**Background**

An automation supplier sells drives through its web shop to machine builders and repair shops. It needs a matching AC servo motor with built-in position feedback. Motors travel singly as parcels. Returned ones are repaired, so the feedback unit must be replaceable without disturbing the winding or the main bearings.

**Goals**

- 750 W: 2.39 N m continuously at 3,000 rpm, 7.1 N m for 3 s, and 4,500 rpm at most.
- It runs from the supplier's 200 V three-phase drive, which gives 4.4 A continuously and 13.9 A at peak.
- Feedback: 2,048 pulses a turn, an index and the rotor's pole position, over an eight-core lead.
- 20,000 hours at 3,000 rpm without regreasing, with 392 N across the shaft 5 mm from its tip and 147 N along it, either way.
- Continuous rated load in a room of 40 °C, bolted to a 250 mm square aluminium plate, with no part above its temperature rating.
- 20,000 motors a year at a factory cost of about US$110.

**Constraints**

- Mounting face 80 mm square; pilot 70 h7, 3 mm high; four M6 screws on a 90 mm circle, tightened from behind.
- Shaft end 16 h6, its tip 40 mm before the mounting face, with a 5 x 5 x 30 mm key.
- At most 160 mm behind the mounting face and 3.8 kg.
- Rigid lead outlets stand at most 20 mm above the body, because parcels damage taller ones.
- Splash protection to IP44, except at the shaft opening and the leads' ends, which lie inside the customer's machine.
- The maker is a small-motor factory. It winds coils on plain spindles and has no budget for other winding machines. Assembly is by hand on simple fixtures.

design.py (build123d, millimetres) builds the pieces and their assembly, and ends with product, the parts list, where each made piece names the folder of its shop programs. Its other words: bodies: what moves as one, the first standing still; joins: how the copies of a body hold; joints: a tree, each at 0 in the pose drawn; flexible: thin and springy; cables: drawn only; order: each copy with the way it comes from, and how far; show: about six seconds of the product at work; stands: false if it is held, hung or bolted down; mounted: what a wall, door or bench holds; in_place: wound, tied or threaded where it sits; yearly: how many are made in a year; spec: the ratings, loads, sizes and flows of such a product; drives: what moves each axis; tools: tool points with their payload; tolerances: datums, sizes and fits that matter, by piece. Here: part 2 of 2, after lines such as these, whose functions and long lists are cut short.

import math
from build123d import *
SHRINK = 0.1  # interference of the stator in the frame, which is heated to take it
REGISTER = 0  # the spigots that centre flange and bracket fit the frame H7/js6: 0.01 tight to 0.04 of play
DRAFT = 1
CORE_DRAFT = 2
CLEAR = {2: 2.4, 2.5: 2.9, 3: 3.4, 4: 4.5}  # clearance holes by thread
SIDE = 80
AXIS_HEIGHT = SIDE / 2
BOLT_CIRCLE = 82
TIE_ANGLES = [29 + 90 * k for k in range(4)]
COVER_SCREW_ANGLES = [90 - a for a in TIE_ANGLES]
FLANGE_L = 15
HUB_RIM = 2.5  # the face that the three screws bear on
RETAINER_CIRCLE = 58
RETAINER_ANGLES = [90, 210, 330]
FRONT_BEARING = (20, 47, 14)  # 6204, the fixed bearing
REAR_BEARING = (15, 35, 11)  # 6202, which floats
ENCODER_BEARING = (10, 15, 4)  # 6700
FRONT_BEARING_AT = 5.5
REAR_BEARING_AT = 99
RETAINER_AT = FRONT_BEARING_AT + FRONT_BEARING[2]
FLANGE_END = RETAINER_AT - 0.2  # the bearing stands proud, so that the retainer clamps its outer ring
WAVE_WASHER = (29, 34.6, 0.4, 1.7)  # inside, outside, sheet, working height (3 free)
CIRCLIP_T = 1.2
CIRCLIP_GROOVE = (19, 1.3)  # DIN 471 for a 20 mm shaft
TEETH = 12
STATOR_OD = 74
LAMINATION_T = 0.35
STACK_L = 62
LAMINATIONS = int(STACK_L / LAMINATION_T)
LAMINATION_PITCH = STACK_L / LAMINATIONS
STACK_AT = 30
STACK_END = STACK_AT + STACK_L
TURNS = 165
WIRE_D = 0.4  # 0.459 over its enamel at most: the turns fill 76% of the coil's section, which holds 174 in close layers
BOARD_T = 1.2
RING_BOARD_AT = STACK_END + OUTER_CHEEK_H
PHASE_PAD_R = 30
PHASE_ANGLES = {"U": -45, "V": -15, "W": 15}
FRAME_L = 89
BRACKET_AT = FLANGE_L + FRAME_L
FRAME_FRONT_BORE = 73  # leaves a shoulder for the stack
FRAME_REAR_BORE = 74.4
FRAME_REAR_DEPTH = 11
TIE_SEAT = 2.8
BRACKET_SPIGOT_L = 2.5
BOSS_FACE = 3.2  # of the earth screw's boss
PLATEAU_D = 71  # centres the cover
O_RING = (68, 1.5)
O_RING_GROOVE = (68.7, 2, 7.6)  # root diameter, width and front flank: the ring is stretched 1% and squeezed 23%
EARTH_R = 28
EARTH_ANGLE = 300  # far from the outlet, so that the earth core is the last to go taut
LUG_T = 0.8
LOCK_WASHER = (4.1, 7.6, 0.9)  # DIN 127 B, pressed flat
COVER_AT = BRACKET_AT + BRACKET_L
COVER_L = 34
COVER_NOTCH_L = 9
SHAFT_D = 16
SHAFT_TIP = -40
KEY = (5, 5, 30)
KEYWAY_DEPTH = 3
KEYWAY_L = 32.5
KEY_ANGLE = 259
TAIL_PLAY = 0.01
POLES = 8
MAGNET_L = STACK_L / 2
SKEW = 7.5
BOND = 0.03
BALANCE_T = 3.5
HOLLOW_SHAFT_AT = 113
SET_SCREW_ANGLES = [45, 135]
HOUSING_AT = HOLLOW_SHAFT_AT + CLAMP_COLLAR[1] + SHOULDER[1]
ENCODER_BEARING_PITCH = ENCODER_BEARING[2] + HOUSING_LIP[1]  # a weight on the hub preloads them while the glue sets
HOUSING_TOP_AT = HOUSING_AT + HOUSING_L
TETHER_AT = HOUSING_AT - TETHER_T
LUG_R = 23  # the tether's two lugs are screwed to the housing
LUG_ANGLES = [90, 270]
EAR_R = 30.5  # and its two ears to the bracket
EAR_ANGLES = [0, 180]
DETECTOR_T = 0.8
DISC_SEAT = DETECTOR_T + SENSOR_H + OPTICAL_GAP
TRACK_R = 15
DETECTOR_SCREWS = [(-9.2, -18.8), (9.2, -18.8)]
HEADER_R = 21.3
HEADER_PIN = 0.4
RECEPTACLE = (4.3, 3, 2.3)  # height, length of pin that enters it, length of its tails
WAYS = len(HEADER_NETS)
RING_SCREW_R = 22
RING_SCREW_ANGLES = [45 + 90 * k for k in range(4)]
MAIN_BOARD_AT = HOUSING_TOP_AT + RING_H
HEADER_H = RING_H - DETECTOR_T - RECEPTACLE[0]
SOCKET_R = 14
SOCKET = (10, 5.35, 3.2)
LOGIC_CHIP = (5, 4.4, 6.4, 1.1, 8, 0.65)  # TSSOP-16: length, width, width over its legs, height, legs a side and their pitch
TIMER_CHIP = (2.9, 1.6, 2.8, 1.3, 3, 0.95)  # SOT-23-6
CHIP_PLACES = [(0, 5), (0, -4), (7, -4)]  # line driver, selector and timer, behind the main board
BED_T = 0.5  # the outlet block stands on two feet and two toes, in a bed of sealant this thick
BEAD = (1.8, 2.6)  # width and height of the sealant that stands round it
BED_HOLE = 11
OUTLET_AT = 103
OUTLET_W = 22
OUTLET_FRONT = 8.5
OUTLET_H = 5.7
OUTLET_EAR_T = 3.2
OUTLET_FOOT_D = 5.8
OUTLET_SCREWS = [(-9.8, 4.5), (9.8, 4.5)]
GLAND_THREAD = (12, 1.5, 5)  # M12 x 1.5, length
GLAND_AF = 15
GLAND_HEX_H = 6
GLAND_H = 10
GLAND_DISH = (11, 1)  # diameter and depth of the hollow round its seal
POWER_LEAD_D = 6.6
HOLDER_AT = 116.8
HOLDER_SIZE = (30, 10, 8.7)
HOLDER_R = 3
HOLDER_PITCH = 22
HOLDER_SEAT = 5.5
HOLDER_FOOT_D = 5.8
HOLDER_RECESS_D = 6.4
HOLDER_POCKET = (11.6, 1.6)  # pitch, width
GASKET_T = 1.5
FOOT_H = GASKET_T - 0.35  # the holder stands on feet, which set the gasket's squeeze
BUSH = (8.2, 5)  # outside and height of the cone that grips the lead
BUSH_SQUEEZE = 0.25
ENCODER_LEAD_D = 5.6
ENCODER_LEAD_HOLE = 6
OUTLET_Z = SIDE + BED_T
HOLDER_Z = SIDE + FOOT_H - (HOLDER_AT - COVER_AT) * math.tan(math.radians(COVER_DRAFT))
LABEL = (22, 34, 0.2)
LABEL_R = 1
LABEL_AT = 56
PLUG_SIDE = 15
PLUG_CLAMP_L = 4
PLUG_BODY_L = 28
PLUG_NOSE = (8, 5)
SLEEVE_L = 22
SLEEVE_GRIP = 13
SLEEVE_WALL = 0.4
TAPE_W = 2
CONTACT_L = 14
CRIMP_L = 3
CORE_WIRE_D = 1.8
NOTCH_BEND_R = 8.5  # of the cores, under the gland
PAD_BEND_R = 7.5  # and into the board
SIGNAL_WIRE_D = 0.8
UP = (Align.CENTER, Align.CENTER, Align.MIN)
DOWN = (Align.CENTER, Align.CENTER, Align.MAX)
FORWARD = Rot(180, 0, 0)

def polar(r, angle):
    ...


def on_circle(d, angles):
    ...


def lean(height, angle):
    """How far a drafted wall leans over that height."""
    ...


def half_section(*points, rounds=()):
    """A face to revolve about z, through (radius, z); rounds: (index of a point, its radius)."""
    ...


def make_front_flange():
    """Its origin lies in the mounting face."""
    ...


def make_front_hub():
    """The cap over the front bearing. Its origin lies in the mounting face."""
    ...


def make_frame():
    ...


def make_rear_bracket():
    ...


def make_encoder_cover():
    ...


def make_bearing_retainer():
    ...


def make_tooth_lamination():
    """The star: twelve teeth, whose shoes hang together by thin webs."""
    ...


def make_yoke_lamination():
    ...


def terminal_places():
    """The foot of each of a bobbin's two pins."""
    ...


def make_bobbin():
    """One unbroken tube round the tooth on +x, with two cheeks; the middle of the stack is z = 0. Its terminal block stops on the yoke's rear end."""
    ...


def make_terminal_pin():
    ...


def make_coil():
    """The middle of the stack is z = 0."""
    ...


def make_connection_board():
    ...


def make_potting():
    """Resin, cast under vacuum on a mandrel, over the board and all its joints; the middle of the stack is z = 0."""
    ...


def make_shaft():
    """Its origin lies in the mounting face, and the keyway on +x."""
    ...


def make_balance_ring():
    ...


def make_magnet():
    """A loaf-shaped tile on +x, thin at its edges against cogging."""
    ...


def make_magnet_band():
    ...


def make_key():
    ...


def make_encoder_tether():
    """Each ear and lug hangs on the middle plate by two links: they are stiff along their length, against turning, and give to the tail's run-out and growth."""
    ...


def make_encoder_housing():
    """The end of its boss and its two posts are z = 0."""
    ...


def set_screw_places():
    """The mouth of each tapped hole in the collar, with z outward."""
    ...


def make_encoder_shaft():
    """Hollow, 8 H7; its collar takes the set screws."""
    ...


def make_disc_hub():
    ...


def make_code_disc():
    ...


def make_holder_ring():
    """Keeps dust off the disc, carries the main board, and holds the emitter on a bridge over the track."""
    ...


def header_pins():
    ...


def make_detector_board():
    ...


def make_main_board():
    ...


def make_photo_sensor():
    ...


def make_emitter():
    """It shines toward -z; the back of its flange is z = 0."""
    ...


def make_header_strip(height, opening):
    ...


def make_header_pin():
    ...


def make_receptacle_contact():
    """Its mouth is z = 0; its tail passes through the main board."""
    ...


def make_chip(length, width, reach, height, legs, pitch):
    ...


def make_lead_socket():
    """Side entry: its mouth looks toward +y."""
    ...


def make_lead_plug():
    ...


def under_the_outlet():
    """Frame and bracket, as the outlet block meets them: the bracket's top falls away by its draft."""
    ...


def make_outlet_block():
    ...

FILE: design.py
def make_outlet_sealant():
    """The bed under the outlet block and the bead round it, in the block's coordinates."""
    (wide, high), block, ground = BEAD, make_outlet_block(), under_the_outlet()
    with BuildPart() as sealant:
        with BuildSketch(Plane.XY.offset(high - BED_T)):
            with Locations((0, COVER_AT - OUTLET_AT)):
                RectangleRounded(OUTLET_W + 2 * wide, COVER_AT - OUTLET_AT + OUTLET_FRONT + wide, high, align=(Align.CENTER, Align.MAX))
        extrude(amount=-high - BED_T)
        fillet(sealant.faces().sort_by(Axis.Z)[-1].edges(), high - BED_T / 2)
        add([block, ground], mode=Mode.SUBTRACT)
        Cylinder(GLAND_THREAD[0] / 2 + 0.5, high, align=UP, mode=Mode.SUBTRACT)
        Hole(BED_HOLE / 2)
        with Locations(*OUTLET_SCREWS):
            Hole(OUTLET_FOOT_D / 2 - 0.5)
    return sealant.part


def make_cable_gland():
    """A low gland: its thread points to -z."""
    d, _, length = GLAND_THREAD
    across = GLAND_AF / 2 / math.cos(math.radians(30))
    with BuildPart() as gland:
        revolve(half_section((0, 0), (GLAND_AF / 2, 0), (across, 0.6), (across, GLAND_HEX_H - 0.6), (GLAND_AF / 2, GLAND_HEX_H), (0, GLAND_HEX_H)), Axis.Z)
        with BuildSketch():
            RegularPolygon(GLAND_AF / 2, 6, major_radius=False)
        extrude(amount=GLAND_HEX_H, mode=Mode.INTERSECT)
        revolve(half_section((0, -length), (d / 2 - 0.7, -length), (d / 2, 0.7 - length), (d / 2, 1), (GLAND_AF / 2 - 0.2, 1), (GLAND_AF / 2 - 0.2, GLAND_H), (0, GLAND_H), rounds=[(5, 1.2)]), Axis.Z)
        (dish, deep), seal = GLAND_DISH, POWER_LEAD_D / 2 + 0.7
        revolve(half_section((seal, GLAND_H), (seal + 0.2, GLAND_H - deep), (dish / 2 - deep / 2, GLAND_H - deep), (dish / 2, GLAND_H)), Axis.Z, mode=Mode.SUBTRACT)
        Hole(POWER_LEAD_D / 2 + 0.1)
    return gland.part


def make_lead_holder():
    (length, width, height), cone = HOLDER_SIZE, BUSH[0] / 2 - BUSH_SQUEEZE
    with BuildPart() as holder:
        with BuildSketch():
            RectangleRounded(length, width, HOLDER_R)
        extrude(amount=height, taper=DRAFT)
        fillet(holder.faces().sort_by(Axis.Z)[-1].edges(), 0.5)
        # its cone closes the bush on the lead
        revolve(half_section(
            (0, 0), (cone, 0), (cone - 0.3, BUSH[1]), (ENCODER_LEAD_HOLE / 2 - 0.1, BUSH[1]), (ENCODER_LEAD_HOLE / 2, height), (0, height)), Axis.Z, mode=Mode.SUBTRACT)
        with GridLocations(HOLDER_PITCH, 0, 2, 1):
            Cone(HOLDER_FOOT_D / 2 - lean(FOOT_H, CORE_DRAFT), HOLDER_FOOT_D / 2, FOOT_H, align=DOWN)
            with Locations((0, 0, HOLDER_SEAT)):
                Cone(CLEAR[3] / 2 + lean(HOLDER_SEAT + FOOT_H, DRAFT), CLEAR[3] / 2, HOLDER_SEAT + FOOT_H, align=DOWN, mode=Mode.SUBTRACT)
                Cone(HOLDER_RECESS_D / 2 - 0.1, HOLDER_RECESS_D / 2, height - HOLDER_SEAT, align=UP, mode=Mode.SUBTRACT)
        with BuildSketch():  # cored from below
            with GridLocations(HOLDER_POCKET[0], 0, 2, 1):
                SlotOverall(width - 3.6, HOLDER_POCKET[1], rotation=90)
        extrude(amount=BUSH[1], taper=DRAFT, mode=Mode.SUBTRACT)
    return holder.part


def make_lead_bush():
    with BuildPart() as seal:
        with BuildSketch():
            RectangleRounded(HOLDER_SIZE[0], HOLDER_SIZE[1], HOLDER_R)
        extrude(amount=GASKET_T)
        with Locations((0, 0, GASKET_T)):
            Cone(BUSH[0] / 2, BUSH[0] / 2 - 0.3, BUSH[1] - 0.2, align=UP)
        Hole(ENCODER_LEAD_D / 2)
        with GridLocations(HOLDER_PITCH, 0, 2, 1):
            Hole(HOLDER_FOOT_D / 2 + 0.1)
    return seal.part


def make_rating_label():
    with BuildPart() as label:
        with BuildSketch():
            RectangleRounded(LABEL[0], LABEL[1], LABEL_R)
        extrude(amount=LABEL[2])
    return label.part


def make_encoder_plug():
    """The lead enters at z = 0; the release slide is on +y."""
    front = PLUG_CLAMP_L + PLUG_BODY_L
    with BuildPart() as plug:
        with BuildSketch(Plane.XY.offset(PLUG_CLAMP_L)):
            RectangleRounded(PLUG_SIDE, PLUG_SIDE, 1)
        extrude(amount=PLUG_BODY_L)
        chamfer(plug.faces().sort_by(Axis.Z)[-1].edges(), 0.6)
        Cylinder(ENCODER_LEAD_D / 2 + 1.4, PLUG_CLAMP_L, align=UP)  # cable clamp, with its two screws
        Box(PLUG_SIDE - 1, 4.5, PLUG_CLAMP_L - 0.8, align=UP)
        with BuildSketch(Plane.XZ):
            with Locations((0, 1.6)), GridLocations(PLUG_SIDE - 4, 0, 2, 1):
                Circle(1.4)
        extrude(amount=3.6, both=True)
        with Locations((0, PLUG_SIDE / 2, front - 1)):  # release slide
            Box(PLUG_SIDE - 2.5, 4, 11, align=DOWN)
        with Locations((0, -2, front - 2)):  # latch plates
            Box(PLUG_SIDE + 2, 7, 9, align=DOWN)
        with BuildSketch(Plane.XY.offset(front)):  # keyed nose, with eight contacts
            RectangleRounded(PLUG_NOSE[0], PLUG_NOSE[0], 1.5)
            with Locations((0, PLUG_NOSE[0] / 2)):
                Rectangle(1, 1.6, mode=Mode.SUBTRACT)
            with PolarLocations(2.4, WAYS, 180 / WAYS):
                Circle(0.55, mode=Mode.SUBTRACT)
        extrude(amount=PLUG_NOSE[1])
        Cylinder(ENCODER_LEAD_D / 2 + 0.05, PLUG_CLAMP_L + 2, align=UP, mode=Mode.SUBTRACT)
    return plug.part


def make_lead_sleeve():
    """Shrunk over the end of the power lead's jacket, and down on to its four cores."""
    r, neck, wall = POWER_LEAD_D / 2, 1.22 * CORE_WIRE_D, SLEEVE_WALL
    with BuildPart() as sleeve:
        revolve(half_section((r, 0), (r + wall, 0), (r + wall, SLEEVE_GRIP), (neck + wall, SLEEVE_GRIP + 4), (neck + wall, SLEEVE_L),
                             (neck, SLEEVE_L), (neck, SLEEVE_GRIP + 4), (r, SLEEVE_GRIP)), Axis.Z)
    return sleeve.part


def make_lead_tape():
    """Wound round the sleeve's upper end."""
    r = POWER_LEAD_D / 2 + SLEEVE_WALL
    with BuildPart() as tape:
        Cylinder(r + 0.3, TAPE_W, align=UP)
        Hole(r + BOND)
    return tape.part


def make_crimp_contact():
    with BuildPart() as contact:
        revolve(half_section(
            (0.6, 0), (1, 0), (1, CRIMP_L), (0.7, CRIMP_L + 0.5), (0.7, 5.5), (1, 5.5), (1, 6.5), (0.5, 7), (0.5, CONTACT_L - 0.4), (0, CONTACT_L), (0, CRIMP_L), (0.6, CRIMP_L)), Axis.Z)
    return contact.part


def make_earth_lug():
    """The wire leaves along +x."""
    with BuildPart() as lug:
        with BuildSketch():
            Circle(4)
            Rectangle(8, 3.2, align=(Align.MIN, Align.CENTER))
            Circle(4.3 / 2, mode=Mode.SUBTRACT)
        extrude(amount=LUG_T)
        with BuildSketch(Plane.YZ.offset(6)):
            with Locations((0, 1.65)):
                Circle(1.6)
                Circle(CORE_WIRE_D / 2 + 0.05, mode=Mode.SUBTRACT)
        extrude(amount=5)
    return lug.part


# ---------------------------------------------------------------- standard parts


def race(bore, outside, width):
    """Radius of the inner ring's land, and depth and half width of its raceway."""
    return (bore + 0.32 * (outside - bore)) / 2, 0.04 * (outside - bore), width / 5


def make_inner_ring(bore, outside, width):
    (a, deep, half), mid = race(bore, outside, width), width / 2
    with BuildPart() as ring:
        revolve(half_section((bore / 2, 0), (a, 0), (a, mid - half), (a - deep, mid - half / 2), (a - deep, mid + half / 2), (a, mid + half), (a, width), (bore / 2, width)), Axis.Z)
    return ring.part


def make_outer_ring(bore, outside, width):
    (a, deep, half), mid = race(bore, outside, width), width / 2
    a, b, c = a + 0.03, (outside - 0.25 * (outside - bore)) / 2, outside / 2
    with BuildPart() as ring:
        revolve(half_section(
            (a, 0.3), (b, 0.3), (b, 0), (c, 0), (c, width), (b, width), (b, width - 0.3), (a, width - 0.3),
            (a, mid + half), (a - deep, mid + half / 2), (a - deep, mid - half / 2), (a, mid - half)), Axis.Z)
    return ring.part


def make_wave_washer():
    inside, outside, sheet, height = WAVE_WASHER
    wave = (height + 0.2 - sheet) / 2
    rims = [Edge.make_spline([(*polar(d / 2, a), wave + wave * math.cos(math.radians(3 * a))) for a in range(0, 360, 10)], periodic=True) for d in (inside, outside)]
    with BuildPart() as washer:
        extrude(Face.make_surface_from_curves(*rims), amount=sheet, dir=(0, 0, 1))
    return washer.part


def make_circlip():
    inner, lug, back, gap = CIRCLIP_GROOVE[0] / 2, 4, 2.6, 3.6
    across = (gap + lug) / 2
    with BuildPart() as ring:
        with BuildSketch():
            with Locations((0, 0.2 * back)):
                Circle(inner + 0.8 * back)
            with Locations((-across, -0.6 * inner), (across, -0.6 * inner)):
                Rectangle(lug, inner + lug, align=(Align.CENTER, Align.MAX))
            Circle(inner + lug, mode=Mode.INTERSECT)
            Circle(inner, mode=Mode.SUBTRACT)
            Rectangle(gap, inner + 2 * lug, align=(Align.CENTER, Align.MAX), mode=Mode.SUBTRACT)
            with Locations((0, -math.sqrt((inner + lug / 2) ** 2 - across**2))), GridLocations(2 * across, 0, 2, 1):
                Circle(1, mode=Mode.SUBTRACT)  # for the pliers
        extrude(amount=CIRCLIP_T)
    return ring.part


def make_lock_washer():
    inside, outside, thick = LOCK_WASHER
    with BuildPart() as washer:
        with BuildSketch():
            Circle(outside / 2)
            Circle(inside / 2, mode=Mode.SUBTRACT)
            Rectangle(0.4, outside, align=(Align.CENTER, Align.MIN), mode=Mode.SUBTRACT)
        extrude(amount=thick)
    return washer.part


def make_o_ring():
    """As it lies stretched in its groove."""
    with BuildPart() as ring:
        Torus((O_RING_GROOVE[0] + PLATEAU_D) / 4, O_RING[1] / 2)
    return ring.part


def shank(d, length):
    return half_section((0, 0), (d / 2, 0), (d / 2, 0.12 * d - length), (0.38 * d, -length), (0, -length))


def make_cap_screw(d, length):
    """ISO 4762"""
    head, key = {3: (5.5, 2.5), 4: (7, 3)}[d]
    with BuildPart() as screw:
        Cylinder(head / 2, d, align=UP)
        chamfer(screw.edges().sort_by(Axis.Z)[-1], d / 12)
        revolve(shank(d, length), Axis.Z)
        with BuildSketch(Plane.XY.offset(d)):
            RegularPolygon(key / 2, 6, major_radius=False)
        extrude(amount=-0.55 * d, mode=Mode.SUBTRACT)
    return screw.part


def make_set_screw(d, length):
    """ISO 4026"""
    with BuildPart() as screw:
        revolve(shank(d, length), Axis.Z)
        with BuildSketch():
            RegularPolygon(d / 4, 6, major_radius=False)
        extrude(amount=-0.52 * d, mode=Mode.SUBTRACT)
    return screw.part


def make_pan_screw(d, length):
    """ISO 7045"""
    head, height = {2: (4, 1.6), 2.5: (5, 2.1), 3: (5.6, 2.4), 4: (8, 3.1)}[d]
    with BuildPart() as screw:
        Cylinder(head / 2, height, align=UP)
        fillet(screw.edges().sort_by(Axis.Z)[-1], 0.55 * height)
        revolve(shank(d, length), Axis.Z)
        for plane in (Plane.XZ, Plane.YZ):  # cross recess
            with BuildSketch(plane):
                Polygon((-0.52 * d, height), (-0.15 * d, 0.4 * height), (0.15 * d, 0.4 * height), (0.52 * d, height), align=None)
            extrude(amount=0.11 * d, both=True, mode=Mode.SUBTRACT)
    return screw.part


# ---------------------------------------------------------------- places


def station(at, angle=0):
    """A piece on the motor's axis, that far behind the mounting face and turned by angle."""
    return Plane((0, at, AXIS_HEIGHT), x_dir=(-1, 0, 0), z_dir=(0, 1, 0)).location * Rot(0, 0, angle)


def inside(x, y, at):
    """A point given as for the pieces on the axis."""
    return Vector(-x, at, AXIS_HEIGHT + y)


def along(start, toward):
    return Plane(start, z_dir=Vector(toward) - Vector(start)).location


TOOTH_ANGLES = [k * 360 / TEETH for k in range(TEETH)]
POLE_ANGLES = [KEY_ANGLE + k * 360 / POLES for k in range(POLES)]
PLUG_PLACE = Pos(-30, -39.5, 24.5) * Rot(0, 0, -2) * Rot(125, 0, 0)
SLEEVE_PLACE = along((-49.5, 11.5, 66.5), (-43.5, -3, 51))
CONTACT_PLACES = [
    along((-35, -16.5, 48), (-36, -29, 41)), along((-38, -17, 44), (-34, -27, 38.5)), along((-52, -4, 32), (-63.5, -3, 35.5)), along((-51, -6.5, 31), (-58, -10, 22))]
EARTH_PLACE = station(BRACKET_AT + BOSS_FACE) * Pos(*polar(EARTH_R, EARTH_ANGLE)) * Rot(0, 0, EARTH_ANGLE - 105) * FORWARD
SOCKET_PLACE = station(MAIN_BOARD_AT + BOARD_T) * Pos(0, SOCKET_R)

if __name__ == "__main__":
    tooth_lamination, yoke_lamination, magnet = make_tooth_lamination(), make_yoke_lamination(), make_magnet()
    bobbin, terminal_pin, coil = make_bobbin(), make_terminal_pin(), make_coil()
    balance_ring, contact = make_balance_ring(), make_crimp_contact()
    header_pin, receptacle_contact = make_header_pin(), make_receptacle_contact()
    small_inner, small_outer = make_inner_ring(*ENCODER_BEARING), make_outer_ring(*ENCODER_BEARING)
    tie_bolt, cover_screw = make_cap_screw(4, 100), make_cap_screw(3, 30)
    retainer_screw, tether_screw, holder_screw, set_screw = make_pan_screw(3, 20), make_pan_screw(3, 5), make_pan_screw(3, 10), make_set_screw(3, 4)
    board_screw, outlet_screw, detector_screw = make_pan_screw(2.5, 16), make_pan_screw(2.5, 8), make_pan_screw(2, 3)
    assembly = Compound(children=[
        station(0) * make_front_flange(),  # Front flange-1
        station(0) * make_front_hub(),  # Front hub-1
        station(FLANGE_L) * make_frame(),  # Frame-1
        station(BRACKET_AT) * make_rear_bracket(),  # Rear bracket-1
        station(COVER_AT) * make_encoder_cover(),  # Encoder cover-1
        *[station(BRACKET_AT + TIE_SEAT) * Pos(x, y) * tie_bolt for x, y in on_circle(BOLT_CIRCLE, TIE_ANGLES)],  # Tie bolt
        *[station(COVER_AT + COVER_L - COVER_NOTCH_L) * Pos(x, y) * cover_screw for x, y in on_circle(BOLT_CIRCLE, COVER_SCREW_ANGLES)],  # Cover screw
        station(BRACKET_AT + O_RING_GROOVE[2] + O_RING_GROOVE[1] / 2) * make_o_ring(),  # Cover O-ring-1
        *[station(STACK_AT + k * LAMINATION_PITCH) * tooth_lamination for k in range(LAMINATIONS)],  # Tooth lamination
        *[station(STACK_AT + k * LAMINATION_PITCH) * yoke_lamination for k in range(LAMINATIONS)],  # Yoke lamination
        *[station(STACK_AT + STACK_L / 2, a) * bobbin for a in TOOTH_ANGLES],  # Bobbin
        *[station(STACK_AT + STACK_L / 2, a) * Pos(foot) * terminal_pin for a in TOOTH_ANGLES for foot in terminal_places()],  # Terminal pin
        *[station(STACK_AT + STACK_L / 2, a) * coil for a in TOOTH_ANGLES],  # Coil
        station(STACK_AT + STACK_L / 2) * make_potting(),  # Potting-1
        station(RING_BOARD_AT) * make_connection_board(),  # Connection board-1
        EARTH_PLACE * make_earth_lug(),  # Earth lug-1
        EARTH_PLACE * Pos(0, 0, LUG_T) * make_lock_washer(),  # Lock washer-1
        EARTH_PLACE * Pos(0, 0, LUG_T + LOCK_WASHER[2]) * make_pan_screw(4, 6),  # Earth screw-1
        station(0, KEY_ANGLE) * make_shaft(),  # Shaft-1
        station(SHAFT_TIP + KEYWAY_L - KEY[2] / 2, KEY_ANGLE) * Pos(SHAFT_D / 2 - KEYWAY_DEPTH, 0) * Rot(0, 90, 0) * make_key(),  # Key-1
        *[station(at) * balance_ring for at in (STACK_AT - BALANCE_T, STACK_END)],  # Balance ring
        *[station(STACK_AT + row * MAGNET_L, a + row * SKEW) * magnet for row in (0, 1) for a in POLE_ANGLES],  # Magnet
        station(STACK_AT - BALANCE_T / 2) * make_magnet_band(),  # Magnet band-1
        station(FRONT_BEARING_AT) * make_inner_ring(*FRONT_BEARING),  # Front bearing inner ring-1
        station(FRONT_BEARING_AT) * make_outer_ring(*FRONT_BEARING),  # Front bearing outer ring-1
        station(FRONT_BEARING_AT - CIRCLIP_T) * make_circlip(),  # Circlip-1
        station(RETAINER_AT) * make_bearing_retainer(),  # Bearing retainer-1
        *[station(HUB_RIM) * Pos(x, y) * FORWARD * retainer_screw for x, y in on_circle(RETAINER_CIRCLE, RETAINER_ANGLES)],  # Retainer screw
        station(REAR_BEARING_AT) * make_inner_ring(*REAR_BEARING),  # Rear bearing inner ring-1
        station(REAR_BEARING_AT) * make_outer_ring(*REAR_BEARING),  # Rear bearing outer ring-1
        station(REAR_BEARING_AT + REAR_BEARING[2]) * make_wave_washer(),  # Wave washer-1
        station(HOUSING_AT) * make_encoder_housing(),  # Encoder housing-1
        station(TETHER_AT) * make_encoder_tether(),  # Encoder tether-1
        *[station(TETHER_AT) * Pos(x, y) * FORWARD * tether_screw for x, y in on_circle(2 * LUG_R, LUG_ANGLES)],  # Tether screw
        *[station(HOUSING_AT) * Pos(x, y) * tether_screw for x, y in on_circle(2 * EAR_R, EAR_ANGLES)],  # Tether screw
        *[station(HOUSING_AT + k * ENCODER_BEARING_PITCH) * small_inner for k in (0, 1)],  # Encoder bearing inner ring
        *[station(HOUSING_AT + k * ENCODER_BEARING_PITCH) * small_outer for k in (0, 1)],  # Encoder bearing outer ring
        station(HOLLOW_SHAFT_AT) * make_encoder_shaft(),  # Encoder shaft-1
        *[station(HOLLOW_SHAFT_AT) * place * Pos(0, 0, -TAIL_PLAY / 2) * set_screw for place in set_screw_places()],  # Set screw
        station(HOUSING_TOP_AT) * make_disc_hub(),  # Disc hub-1
        station(HOUSING_TOP_AT + DISC_SEAT) * make_code_disc(),  # Code disc-1
        station(HOUSING_TOP_AT) * make_detector_board(),  # Detector board-1
        station(HOUSING_TOP_AT + DETECTOR_T) * Pos(0, -TRACK_R) * make_photo_sensor(),  # Photo sensor-1
        station(HOUSING_TOP_AT + DETECTOR_T) * Pos(0, -HEADER_R) * make_header_strip(HEADER_H, HEADER_PIN),  # Header bar-1
        *[station(HOUSING_TOP_AT + DETECTOR_T) * Pos(x, y) * header_pin for x, y in header_pins()],  # Header pin
        *[station(HOUSING_TOP_AT + DETECTOR_T) * Pos(x, y) * detector_screw for x, y in DETECTOR_SCREWS],  # Detector screw
        station(HOUSING_TOP_AT) * make_holder_ring(),  # Holder ring-1
        station(MAIN_BOARD_AT) * Pos(0, -TRACK_R) * make_emitter(),  # Emitter-1
        station(MAIN_BOARD_AT - RECEPTACLE[0]) * Pos(0, -HEADER_R) * make_header_strip(RECEPTACLE[0], 2 * HEADER_PIN),  # Receptacle strip-1
        *[station(MAIN_BOARD_AT - RECEPTACLE[0]) * Pos(x, y) * receptacle_contact for x, y in header_pins()],  # Receptacle contact
        station(MAIN_BOARD_AT) * make_main_board(),  # Main board-1
        station(MAIN_BOARD_AT + BOARD_T) * Pos(*CHIP_PLACES[0]) * make_chip(*LOGIC_CHIP),  # Line driver-1
        station(MAIN_BOARD_AT + BOARD_T) * Pos(*CHIP_PLACES[1]) * make_chip(*LOGIC_CHIP),  # Signal selector-1
        station(MAIN_BOARD_AT + BOARD_T) * Pos(*CHIP_PLACES[2]) * make_chip(*TIMER_CHIP),  # Start timer-1
        *[station(MAIN_BOARD_AT + BOARD_T) * Pos(x, y) * board_screw for x, y in on_circle(2 * RING_SCREW_R, RING_SCREW_ANGLES)],  # Board screw
        SOCKET_PLACE * make_lead_socket(),  # Lead socket-1
        SOCKET_PLACE * make_lead_plug(),  # Lead plug-1
        Pos(0, OUTLET_AT, OUTLET_Z) * make_outlet_sealant(),  # Outlet sealant-1
        Pos(0, OUTLET_AT, OUTLET_Z) * make_outlet_block(),  # Outlet block-1
        *[Pos(x, OUTLET_AT + y, OUTLET_Z + OUTLET_EAR_T) * outlet_screw for x, y in OUTLET_SCREWS],  # Outlet screw
        Pos(0, OUTLET_AT, OUTLET_Z + OUTLET_H) * Rot(0, 0, 10) * make_cable_gland(),  # Cable gland-1
        Pos(0, HOLDER_AT, HOLDER_Z - GASKET_T) * make_lead_bush(),  # Lead bush-1
        Pos(0, HOLDER_AT, HOLDER_Z) * make_lead_holder(),  # Lead holder-1
        *[Pos(side * HOLDER_PITCH / 2, HOLDER_AT, HOLDER_Z + HOLDER_SEAT) * holder_screw for side in (-1, 1)],  # Holder screw
        Pos(0, LABEL_AT, SIDE) * make_rating_label(),  # Rating label-1
        PLUG_PLACE * make_encoder_plug(),  # Encoder plug-1
        SLEEVE_PLACE * make_lead_sleeve(),  # Lead sleeve-1
        SLEEVE_PLACE * make_lead_tape(),  # Lead tape-1
        *[place * contact for place in CONTACT_PLACES],  # Crimp contact
    ])


# ---------------------------------------------------------------- product


def copies(name, last, first=1):
    return [f"{name}-{k}" for k in range(first, last + 1)]


def put(names, way, travel):
    return {"put": [names] if isinstance(names, str) else names, "from": way, "travel": travel}


def cable(d, finish, points, start, end):
    """A cable on the fixed body through those points, which leaves along start and arrives along end."""
    points = [Vector(p) for p in points]
    ways = [Vector(start), *[(b - a) / (b - a).length ** 2 + (c - b) / (c - b).length ** 2 for a, b, c in zip(points, points[1:], points[2:])], Vector(end)]
    return {"d": d, "finish": finish, "through": [["stator", list(p), list(w.normalized())] for p, w in zip(points, ways)]}


def spot(place, x=0, y=0, z=0):
    return (place * Pos(x, y, z)).position


def outward(angle):
    return list(spot(station(0, angle), 1) - spot(station(0)))


def heading(place):
    return spot(place, z=1) - spot(place)


REAR, FRONT, ABOVE, BELOW = (0, 1, 0), (0, -1, 0), (0, 0, 1), (0, 0, -1)
STAR, YOKE = copies("Tooth lamination", LAMINATIONS), copies("Yoke lamination", LAMINATIONS)
JACKET_END = OUTLET_Z + 1  # where the power lead's cores come out of its jacket
PAD_AT = RING_BOARD_AT + BOARD_T
CORE_PLACES = [(-1, -0.8), (1, -0.8), (1, 1.2), (-1, 1.2)]  # in the gland
CORE_LANES = [23.4, 26.4, 30, 30.5]  # the radii at which they run round the bearing's boss
CORE_COLOURS = ["red", "white", "blue", "#8fb31d"]  # U, V, W, earth
HEADER = "stacking pin header 1x8, 1.27 mm pitch, surface mount, 3.9 mm high, to 125 C"
FEMALE_HEADER = "pin header, female 1x8, 1.27 mm pitch, 4.3 mm high, to 125 C"
SMALL_BEARING = "deep-groove ball bearing 6700 ZZ, 10 x 15 x 4"
SIGNAL_COLOURS = ["red", "black", "orange", "white", "blue", "yellow", "green", "violet"]


def core_run(k, way, last_angle, last_radius, last_at):
    """From the gland down through the notch, and round the bearing's boss to that place; way: 1 toward greater angles, -1 toward smaller."""
    (x, y), lane = CORE_PLACES[k], CORE_LANES[k]
    at, side = OUTLET_AT + y, x - way * NOTCH_BEND_R
    high = math.sqrt((lane + NOTCH_BEND_R) ** 2 - side**2)
    first_angle, sweep = math.degrees(math.atan2(high, side)), math.atan2(high, abs(side))
    points = [inside(x, JACKET_END - AXIS_HEIGHT, at)]
    points += [inside(side + way * NOTCH_BEND_R * math.cos(sweep * n / 4), high - NOTCH_BEND_R * math.sin(sweep * n / 4), at) for n in range(5)]
    steps = math.ceil(abs(last_angle - first_angle) / 10)
    for n in range(1, steps + 1):
        eased = (1 - math.cos(math.pi * n / steps)) / 2
        points.append(inside(*polar(lane + (last_radius - lane) * eased**4, first_angle + (last_angle - first_angle) * n / steps), at + (last_at - at) * eased))
    return points


def phase_core(k):
    """Round the boss beside its neighbours, and forward into its pad."""
    angle, turn = PHASE_ANGLES["UVW"[k]], math.degrees(PAD_BEND_R / PHASE_PAD_R)
    points = core_run(k, -1, angle + turn, PHASE_PAD_R, PAD_AT + PAD_BEND_R)
    points += [inside(*polar(PHASE_PAD_R, angle + turn * (1 - math.sin(t))), PAD_AT + PAD_BEND_R * math.cos(t)) for t in (math.pi * n / 8 for n in range(1, 5))]
    return cable(CORE_WIRE_D, f"{CORE_COLOURS[k]} plastic", points, BELOW, FRONT)

def earth_core():
    """The long way round, near the wall: it has more slack than any phase, and lets the bracket be laid aside."""
    barrel = [spot(EARTH_PLACE, x, 0, 1.65) for x in (12, 8)]
    points = core_run(3, 1, EARTH_ANGLE - 50, CORE_LANES[3], barrel[0].Y)
    return cable(CORE_WIRE_D, f"{CORE_COLOURS[3]} plastic", [*points, *barrel], BELOW, barrel[1] - barrel[0])


def signal_core(k):
    """From the encoder lead's jacket, over the encoder, and down into its plug."""
    x, (dx, _) = (WAYS - 1) / 2 - k, polar(1.6, k * 180 / (WAYS - 1))
    mouth = spot(SOCKET_PLACE, x, SOCKET[1] / 2 + 1.6, SOCKET[2] / 2)
    points = [inside(dx * 1.3, 36.5, HOLDER_AT + (-1) ** k * 0.9), inside(0.9 * x, 30.5, HOLDER_AT + 6), inside(x, 30.5, mouth.Y - 5), inside(x, 25.5, mouth.Y), mouth]
    return cable(SIGNAL_WIRE_D, f"{SIGNAL_COLOURS[k]} plastic", points, BELOW, BELOW)


def loose_core(k):
    dx, dy = polar(0.71 * CORE_WIRE_D, 45 - 90 * k)
    slack = [(-39, -10, 50), (-40, -8.5, 45.5), (-42.5, -5, 40), (-45.5, -6.5, 41)][k]
    points = [*[spot(SLEEVE_PLACE, dx, dy, z) for z in (SLEEVE_GRIP, SLEEVE_L - 2, SLEEVE_L)], slack, spot(CONTACT_PLACES[k])]
    return cable(CORE_WIRE_D, f"{CORE_COLOURS[k]} plastic", points, heading(SLEEVE_PLACE), heading(CONTACT_PLACES[k]))


product = {
    "name": "AC servo motor, 750 W, 80 mm flange",
    "yearly": 20000,
    "pieces": {
        "Front flange": {"folder": "front_flange", "material": "aluminium A380", "finish": "aluminium", "inside": "#2b292e paint"},
        "Front hub": {"folder": "front_hub", "material": "aluminium A380", "finish": "#352f33 paint"},
        "Frame": {"folder": "frame", "material": "aluminium 6063-T6", "finish": "#2b292e paint"},
        "Rear bracket": {"folder": "rear_bracket", "material": "aluminium A380", "finish": "#2b292e paint"},
        "Encoder cover": {"folder": "encoder_cover", "material": "aluminium A380", "finish": "#2b292e paint"},
        "Bearing retainer": {"folder": "bearing_retainer", "material": "structural steel S355", "finish": "zinc steel"},
        "Tooth lamination": {"folder": "tooth_lamination", "material": "electrical steel M270-35A", "finish": "steel"},
        "Yoke lamination": {"folder": "yoke_lamination", "material": "electrical steel M270-35A", "finish": "steel"},
        "Bobbin": {"folder": "bobbin", "material": "PBT-GF30 V0", "finish": "#e8e2d0 plastic"},
        "Connection board": {"folder": "connection_board", "material": "FR4", "finish": "green"},
        "Shaft": {"folder": "shaft", "material": "steel C45", "finish": "bright steel"},
        "Balance ring": {"folder": "balance_ring", "material": "aluminium 6061-T6", "finish": "aluminium"},
        "Encoder tether": {"folder": "encoder_tether", "material": "stainless spring steel 301", "finish": "stainless steel", "flexible": True},
        "Encoder housing": {"folder": "encoder_housing", "material": "aluminium A380", "finish": "aluminium"},
        "Encoder shaft": {"folder": "encoder_shaft", "material": "stainless steel 303", "finish": "stainless steel"},
        "Disc hub": {"folder": "disc_hub", "material": "aluminium 6061-T6", "finish": "aluminium"},
        "Holder ring": {"folder": "holder_ring", "material": "PBT-GF30", "finish": "black plastic"},
        "Detector board": {"folder": "detector_board", "material": "FR4", "finish": "green"},
        "Main board": {"folder": "main_board", "material": "FR4", "finish": "green"},
        "Outlet block": {"folder": "outlet_block", "material": "aluminium A380", "finish": "#2b292e paint"},
        "Lead holder": {"folder": "lead_holder", "material": "PBT-GF30", "finish": "black plastic"},
        "Lead bush": {"folder": "lead_bush", "material": "rubber FKM", "finish": "black rubber"},
        "Rating label": {"folder": "rating_label", "material": "PET", "finish": "#d9d9e2 plastic"},
        "Coil": {"bought": f"enamelled copper winding wire {WIRE_D} mm, grade 2, 25 m ({TURNS} turns)", "material": "copper", "finish": "copper", "grams": 28},
        "Terminal pin": {"bought": "pointed terminal pin for moulding in, 1 x 6.6, knurled foot, tinned", "material": "phosphor bronze", "finish": "tin", "grams": 0.045},
        "Potting": {"bought": "epoxy potting resin for vacuum casting, quartz filled, class B", "material": "epoxy resin", "finish": "clear", "grams": 100},
        "Outlet sealant": {"bought": "liquid gasket, black RTV silicone, oil resistant", "material": "silicone", "finish": "#2b292e plastic", "grams": 0.3},
        "Magnet": {"bought": "neodymium arc magnet N45SH, R13.5 x 43 deg x 3.6 x 31, nickel plated", "material": "neodymium", "finish": "nickel", "grams": 7.5},
        "Magnet band": {"bought": "glass-fibre banding tape 0.15 mm, resin impregnated", "material": "glass fibre", "finish": "#c9c2a6 plastic", "grams": 2},
        "Key": {"bought": "parallel key DIN6885 A 5 x 5 x 30, steel C45", "material": "steel C45", "finish": "bright steel", "grams": 5.7},
        "Front bearing inner ring": {"bought": "BEARING 6204"},
        "Front bearing outer ring": {"bought": "BEARING 6204"},
        "Rear bearing inner ring": {"bought": "BEARING 6202"},
        "Rear bearing outer ring": {"bought": "BEARING 6202"},
        "Encoder bearing inner ring": {"bought": SMALL_BEARING, "material": "bearing steel 100Cr6", "finish": "steel", "grams": 0.6},
        "Encoder bearing outer ring": {"bought": SMALL_BEARING, "material": "bearing steel 100Cr6", "finish": "steel", "grams": 1.3},
        "Circlip": {"bought": "shaft circlip DIN 471 20 x 1.2, groove 19 x 1.3", "material": "spring steel", "finish": "blackened spring steel", "grams": 1.3, "flexible": True},
        "Wave washer": {"bought": "wave spring washer for bearing 6202, 34.6 x 29 x 0.4, 60 N", "material": "spring steel", "finish": "bright steel", "grams": 0.9, "flexible": True},
        "Cover O-ring": {"bought": "ORING 68x1.5", "material": "rubber FKM"},
        "Code disc": {"bought": "chrome-on-glass code disc 36 x 13 x 1, 2048 lines, index and 8-pole tracks", "material": "glass", "finish": "clear", "grams": 2.2},
        "Photo sensor": {"bought": "six-channel photodiode array with reticle and comparators, QFN 5 x 5, 5 V 10 mA, -40 to 125 C", "material": "glass", "finish": "black plastic", "grams": 0.1},
        "Emitter": {"bought": "collimated infrared LED, lens 6 mm, beam within 1 deg, 850 nm, 20 mA, -40 to 125 C", "material": "epoxy resin", "finish": "clear", "grams": 0.2},
        "Line driver": {"bought": "quad RS-422 line driver, TSSOP-16, 5 V, -40 to 125 C", "material": "epoxy resin", "finish": "black plastic", "grams": 0.06},
        "Signal selector": {"bought": "quad 2-to-1 data selector 74HC157, TSSOP-16, -40 to 125 C", "material": "epoxy resin", "finish": "black plastic", "grams": 0.06},
        "Start timer": {"bought": "reset supervisor with 0.3 s delay, SOT-23-6, 5 V, -40 to 125 C", "material": "epoxy resin", "finish": "black plastic", "grams": 0.02},
        "Header bar": {"bought": HEADER, "material": "PA6-GF30", "finish": "black plastic", "grams": 0.1},
        "Header pin": {"bought": HEADER, "material": "brass C260", "finish": "gold", "grams": 0.01},
        "Receptacle strip": {"bought": FEMALE_HEADER, "material": "PBT-GF30", "finish": "black plastic", "grams": 0.09},
        "Receptacle contact": {"bought": FEMALE_HEADER, "material": "phosphor bronze", "finish": "gold", "grams": 0.003},
        "Lead socket": {"bought": "keyed wire-to-board header, 1 mm pitch, 8 way, side entry, to 125 C", "material": "PA6-GF30", "finish": "#e8e2d0 plastic", "grams": 0.2},
        "Lead plug": {"bought": "keyed crimp plug, 1 mm pitch, 8 way, to 125 C, to pass a slot of 11.5 x 6", "material": "PBT-GF30", "finish": "white plastic", "grams": 0.1},
        "Cable gland": {"bought": "low cable gland M12 x 1.5, cable 5 to 7 mm, nickel-plated brass, fluororubber seal, at most 13.8 high above its thread", "material": "brass C260", "finish": "nickel", "grams": 15,
                        "threads": [{"male": True, "d": GLAND_THREAD[0], "pitch": GLAND_THREAD[1], "from": [0, 0, 0], "to": [0, 0, -GLAND_THREAD[2]]}]},
        "Encoder plug": {"bought": "rectangular metal-shell signal plug, 8 way and shield, keyed, with cable clamp", "material": "zinc", "finish": "nickel", "grams": 28},
        "Lead sleeve": {"bought": "heat-shrink tube 9/3, 22 long", "material": "rubber", "finish": "black rubber", "grams": 0.3},
        "Lead tape": {"bought": "yellow polyester tape, 2 wide", "material": "PET", "finish": "#b9b27a plastic", "grams": 0.1},
        "Crimp contact": {"bought": "crimp pin contact, pin 1 mm, for 0.75 mm2, 8 A", "material": "brass C260", "finish": "brass", "grams": 0.1},
        "Earth lug": {"bought": "bare ring terminal 1.25 mm2, M4", "material": "copper", "finish": "tin", "grams": 0.6},
        "Lock washer": {"bought": "spring lock washer M4, DIN 127 B, 4.1 x 7.6 x 0.9", "material": "zinc steel", "finish": "zinc steel", "grams": 0.19},
        # The other screws are set with thread locker, which is neither drawn nor listed among the joins
        "Tie bolt": {"bought": "ISO4762 M4x100", "finish": "blackened steel"},
        "Cover screw": {"bought": "ISO4762 M3x30", "finish": "blackened steel"},
        "Retainer screw": {"bought": "ISO7045 M3x20", "finish": "blackened steel"},
        "Holder screw": {"bought": "ISO7045 M3x10", "finish": "blackened steel"},
        "Outlet screw": {"bought": "ISO7045 M2.5x8", "finish": "blackened steel"},
        "Earth screw": {"bought": "ISO7045 M4x6"},
        "Tether screw": {"bought": "ISO7045 M3x5"},
        "Set screw": {"bought": "ISO4026 M3x4"},
        "Board screw": {"bought": "ISO7045 M2.5x16"},
        "Detector screw": {"bought": "ISO7045 M2x3"},
    },
    "bodies": {
        "stator": ["Frame-1"],
        "rotor": ["Shaft-1", "Key-1", *copies("Balance ring", 2), *copies("Magnet", 2 * POLES), "Magnet band-1", "Circlip-1",
                  "Front bearing inner ring-1", "Rear bearing inner ring-1", "Encoder shaft-1", *copies("Set screw", 2), *copies("Encoder bearing inner ring", 2),
                  "Disc hub-1", "Code disc-1"],
    },
    "joins": [
        # The star's sheets are bonded by their baked varnish. Four seams run along the whole yoke, in its grooves; they are listed from sheet to sheet
        *[[a, b, "glue"] for a, b in zip(STAR, STAR[1:])],
        *[[a, b, "weld"] for a, b in zip(YOKE, YOKE[1:])],
        *[[a, b, "press"] for a, b in zip(STAR, YOKE)],
        # The yoke is shrunk in, and the coils are wound on their bobbins
        *[[name, "Frame-1", "press"] for name in YOKE],
        *[[f"Coil-{k}", f"Bobbin-{k}", "tie"] for k in range(1, TEETH + 1)],
        *[[pin, other, how] for k in range(1, TEETH + 1) for pin in copies("Terminal pin", 2 * k, 2 * k - 1)
          for other, how in ((f"Bobbin-{k}", "overmould"), (f"Coil-{k}", "solder"), ("Connection board-1", "solder"))],
        *[[name, "Shaft-1", "press"] for name in [*copies("Balance ring", 2), "Front bearing inner ring-1", "Rear bearing inner ring-1", "Key-1"]],
        *[[name, "Shaft-1", "glue"] for name in copies("Magnet", 2 * POLES)],
        *[["Magnet band-1", name, "glue"] for name in [*copies("Balance ring", 2), *copies("Magnet", 2 * POLES)]],
        *[[name, "Encoder shaft-1", "glue"] for name in [*copies("Encoder bearing inner ring", 2), "Disc hub-1"]],
        *[[name, "Encoder housing-1", "glue"] for name in copies("Encoder bearing outer ring", 2)],
        ["Potting-1", "Frame-1", "glue"],
        *[["Outlet sealant-1", name, "glue"] for name in ("Frame-1", "Rear bracket-1", "Outlet block-1")],
        # The body's two joints and the hub's rim are closed on liquid gasket too; that film is not drawn
        ["Front flange-1", "Frame-1", "glue"],
        ["Rear bracket-1", "Frame-1", "glue"],
        ["Front hub-1", "Front flange-1", "glue"],
        ["Code disc-1", "Disc hub-1", "glue"],
        ["Photo sensor-1", "Detector board-1", "solder"],
        *[[name, "Detector board-1", "solder"] for name in copies("Header pin", WAYS)],
        *[[name, "Main board-1", "solder"] for name in copies("Receptacle contact", WAYS)],
        ["Emitter-1", "Main board-1", "solder"],
        ["Lead socket-1", "Main board-1", "solder"],
        *[[name, "Main board-1", "solder"] for name in ("Line driver-1", "Signal selector-1", "Start timer-1")],
        ["Lead plug-1", "Lead socket-1", "snap"],
        ["Rating label-1", "Frame-1", "glue"],
        ["Lead tape-1", "Lead sleeve-1", "glue"],
    ],
    "joints": [{"name": "shaft", "type": "hinge", "on": "stator", "moves": "rotor", "at": [0, 0, AXIS_HEIGHT], "axis": FRONT}],
    # 12 teeth, 8 poles, direct drive. Warm, it gives 0.57 N m/A at the rated 4.4 A and 0.52 N m/A at the peak of 13.9 A, and takes 180 V at 4500 rpm.
    "drives": [{"joint": "shaft", "by": ["Coil-1", "Magnet-1"], "rated": 2.39, "peak": 7.1, "speed": 4500 * 6, "brake": False}],
    "tools": [{"on": "Shaft-1", "at": [0, SHAFT_TIP + 5, AXIS_HEIGHT], "payload_kg": 40}],
    "stands": False,
    "mounted": ["Front flange-1"],  # in use it hangs on four M6 screws
    # Motor rail: 200 V three-phase PWM from the drive in the cabinet, 4.4 A rated and 13.9 A peak. Four crimp contacts, power lead (4 x 0.75 mm2, rated to 150 C),
    #   cores U, V and W to the connection board, four coils in parallel on each phase, star point on the board; the earth core goes to the lug on the rear bracket.
    # Encoder rail: 5 V, 0.15 A from the drive. Encoder plug, encoder lead (5 V, 0 V and three RS-422 pairs, rated to 125 C), lead plug, main board;
    #   from there to the emitter, and through the header to the detector board. Six signals come back to the selector:
    #   it passes U, V and W to the line driver until the timer's 0.3 s are over, and then A, B and Z.
    # There is no brake. Fuses, overload protection, the stop button and its contactor are in the cabinet, and cut the drive.
    # The four contacts lie bare; they must be latched into the machine's connector before it is switched on. They bear the peak for its 3 s.
    "cables": [
        cable(POWER_LEAD_D, "black rubber", [
            (0, OUTLET_AT, JACKET_END), (0, OUTLET_AT, 103), (-4.5, 100.5, 139), (-19, 90.5, 163), (-41, 71, 157.5), (-59.5, 49.5, 127), (-63, 37.5, 101), (-57.5, 25, 82),
            spot(SLEEVE_PLACE), spot(SLEEVE_PLACE, z=SLEEVE_GRIP)], ABOVE, heading(SLEEVE_PLACE)),
        *[phase_core(k) for k in range(3)],
        earth_core(),
        cable(ENCODER_LEAD_D, "black rubber", [
            (0, HOLDER_AT, AXIS_HEIGHT + 36.5), (0, HOLDER_AT, HOLDER_Z), (0, HOLDER_AT, 88), (-7.5, 109.5, 113.5), (-25, 86, 127.5), (-42, 59.5, 125), (-50, 40.5, 114), (-52.5, 20, 94), (-49.5, 3, 75),
            (-43.5, -14, 45), (-34, -28, 32.5), spot(PLUG_PLACE), spot(PLUG_PLACE, z=PLUG_CLAMP_L)], ABOVE, heading(PLUG_PLACE)),
        *[signal_core(k) for k in range(WAYS)],
        *[loose_core(k) for k in range(len(CONTACT_PLACES))],
    ],
    "order": [
        *[{"group": f"wound bobbin {k}", "steps": [
            {"put": copies("Terminal pin", 2 * k, 2 * k - 1)},
            put(f"Bobbin-{k}", FRONT, 8),
            {"put": [f"Coil-{k}"], "in_place": "wound"}]} for k in range(1, TEETH + 1)],  # on a winding spindle
        {"group": "yoke", "steps": [{"put": YOKE[:1]}, *[put(name, REAR, 5) for name in YOKE[1:]]]},
        {"group": "stator core", "steps": [
            {"put": STAR[:1]},
            *[put(name, REAR, 5) for name in STAR[1:]],
            *[put(f"@wound bobbin {k}", outward(angle), 18) for k, angle in enumerate(TOOTH_ANGLES, 1)],
            put("@yoke", FRONT, 72),
            put("Connection board-1", REAR, 10)]},
        {"group": "rotor and flange", "steps": [
            {"put": ["Shaft-1"]},
            put("Balance ring-1", FRONT, 72),
            put(copies("Magnet", POLES), REAR, 100),
            put(copies("Magnet", 2 * POLES, POLES + 1), REAR, 70),
            put("Balance ring-2", REAR, 38),
            {"put": ["Magnet band-1"], "in_place": "wound"},
            put(["Front bearing inner ring-1", "Front bearing outer ring-1"], FRONT, 65),
            put("Circlip-1", FRONT, 50),
            put(["Rear bearing inner ring-1", "Rear bearing outer ring-1"], REAR, 30),
            put("Front flange-1", FRONT, 65),
            put("Front hub-1", FRONT, 50),
            put("Bearing retainer-1", REAR, 110),
            put(copies("Retainer screw", 3), FRONT, 30)]},
        {"group": "bracket", "steps": [{"put": ["Rear bracket-1"]}, put("Earth lug-1", FRONT, 15), put("Lock washer-1", FRONT, 15), put("Earth screw-1", FRONT, 20)]},
        {"group": "detector", "steps": [{"put": ["Detector board-1"]}, put("Photo sensor-1", REAR, 5), put(["Header bar-1", *copies("Header pin", WAYS)], REAR, 5)]},
        {"group": "main board", "steps": [
            {"put": ["Main board-1"]},
            put(["Line driver-1", "Signal selector-1", "Start timer-1"], REAR, 5),
            put("Lead socket-1", REAR, 5),
            put("Emitter-1", FRONT, 8),
            put(["Receptacle strip-1", *copies("Receptacle contact", WAYS)], FRONT, 8)]},
        {"group": "encoder", "steps": [
            {"put": ["Encoder housing-1"]},
            put(["Encoder bearing inner ring-1", "Encoder bearing outer ring-1"], FRONT, 8),
            put(["Encoder bearing inner ring-2", "Encoder bearing outer ring-2"], REAR, 8),
            put("Encoder shaft-1", FRONT, 22),
            put("@detector", REAR, 10),
            put(copies("Detector screw", 2), REAR, 15),
            put("Disc hub-1", REAR, 15),
            put("Code disc-1", REAR, 15),
            put("Holder ring-1", REAR, 15),
            put("@main board", REAR, 12),
            put(copies("Board screw", 4), REAR, 22),
            put("Encoder tether-1", FRONT, 10),
            put(copies("Tether screw", 2), FRONT, 12)]},
        {"put": ["Frame-1"]},
        put("@stator core", REAR, 85),
        # The power lead, with gland and block threaded on, is soldered to the board and laid in the frame's notch before the resin is cast.
        {"put": ["Potting-1"], "in_place": "poured"},
        put("@rotor and flange", FRONT, 115),
        put("Wave washer-1", REAR, 20),
        put("@bracket", REAR, 30),
        put(copies("Tie bolt", 4), REAR, 110),
        put("Outlet block-1", ABOVE, 10),
        {"put": ["Outlet sealant-1"], "in_place": "poured"},
        put(copies("Outlet screw", 2), ABOVE, 15),
        put("Cable gland-1", ABOVE, 10),
        put("Cover O-ring-1", REAR, 22),
        put("@encoder", REAR, 20),
        put(copies("Tether screw", 4, 3), REAR, 30),
        # Phasing: direct current in the winding holds the rotor at one of its steps of 15 degrees, the encoder's collar is turned
        # to the matching edge of its pole tracks, and the set screws are tightened. The pole signals are read at the receptacle's tails
        # behind the main board, since the selector passes them on for only 0.3 s.
        *[put(f"Set screw-{k}", outward(angle), 40) for k, angle in enumerate(SET_SCREW_ANGLES, 1)],
        # The encoder lead comes finished and tested, with bush, holder and both plugs; its inner plug is passed through the cover's slot.
        put("Lead plug-1", ABOVE, 8),
        put("Encoder cover-1", REAR, 35),
        put(copies("Cover screw", 4), REAR, 42),
        put("Lead bush-1", ABOVE, 20),
        put("Lead holder-1", ABOVE, 20),
        put(copies("Holder screw", 2), ABOVE, 20),
        put("Encoder plug-1", FRONT, 20),
        put("Rating label-1", ABOVE, 10),
        put("Key-1", outward(KEY_ANGLE), 8),
        put("Lead sleeve-1", list(heading(SLEEVE_PLACE)), 25),
        {"put": ["Lead tape-1"], "in_place": "wound"},
        put(copies("Crimp contact", len(CONTACT_PLACES)), (-1, 0, 0), 20),
    ],
    "show": [
        {"move": {"shaft": 90}, "seconds": 0.8},
        {"move": {"shaft": 270}, "seconds": 1},
        {"move": {"shaft": 1350}, "seconds": 2.2, "steady": True},
        {"move": {"shaft": 0}, "seconds": 2},
    ],
    # The two registers set the rotor true to the stator, and the shaft square to the mounting face. The yoke's limits keep its shrink fit.
    "tolerances": {
        "Frame": {"features": [{"at": [d / 2, 0, z], "size": "H7"} for d, z in (
            (FRAME_FRONT_BORE, (STACK_AT - FLANGE_L) / 2), (STATOR_OD, FRAME_L / 2), (FRAME_REAR_BORE, FRAME_L - FRAME_REAR_DEPTH / 2))]},
        "Front flange": {"features": [{"at": [(FRAME_FRONT_BORE - REGISTER) / 2, 0, (FLANGE_L + FLANGE_END) / 2], "size": "js6"}]},
        "Rear bracket": {"features": [{"at": [(FRAME_REAR_BORE - REGISTER) / 2, 0, -BRACKET_SPIGOT_L / 2], "size": "js6"}]},
        "Yoke lamination": {"features": [{"at": [(STATOR_OD + SHRINK) / 2, 0, LAMINATION_T / 2], "size": [-0.06, 0.03]}]},
    },
    "spec": {
        "grams": 3400,
        "volts": 200,  # from the drive, not from the mains
        "watts": 750,
        "ip": 44,  # but for the shaft's opening and the leads' ends
        "mates": [["Front flange-1", "PCD 90"]],
        "loads": [
            {"on": "Shaft-1", "newtons": 392, "way": BELOW, "at": [0, SHAFT_TIP + 5, AXIS_HEIGHT]},
            {"on": "Shaft-1", "newtons": 147, "way": REAR, "at": [0, SHAFT_TIP, AXIS_HEIGHT]},
            {"joint": "shaft", "newton_metres": 7.1},
        ],
    },
}
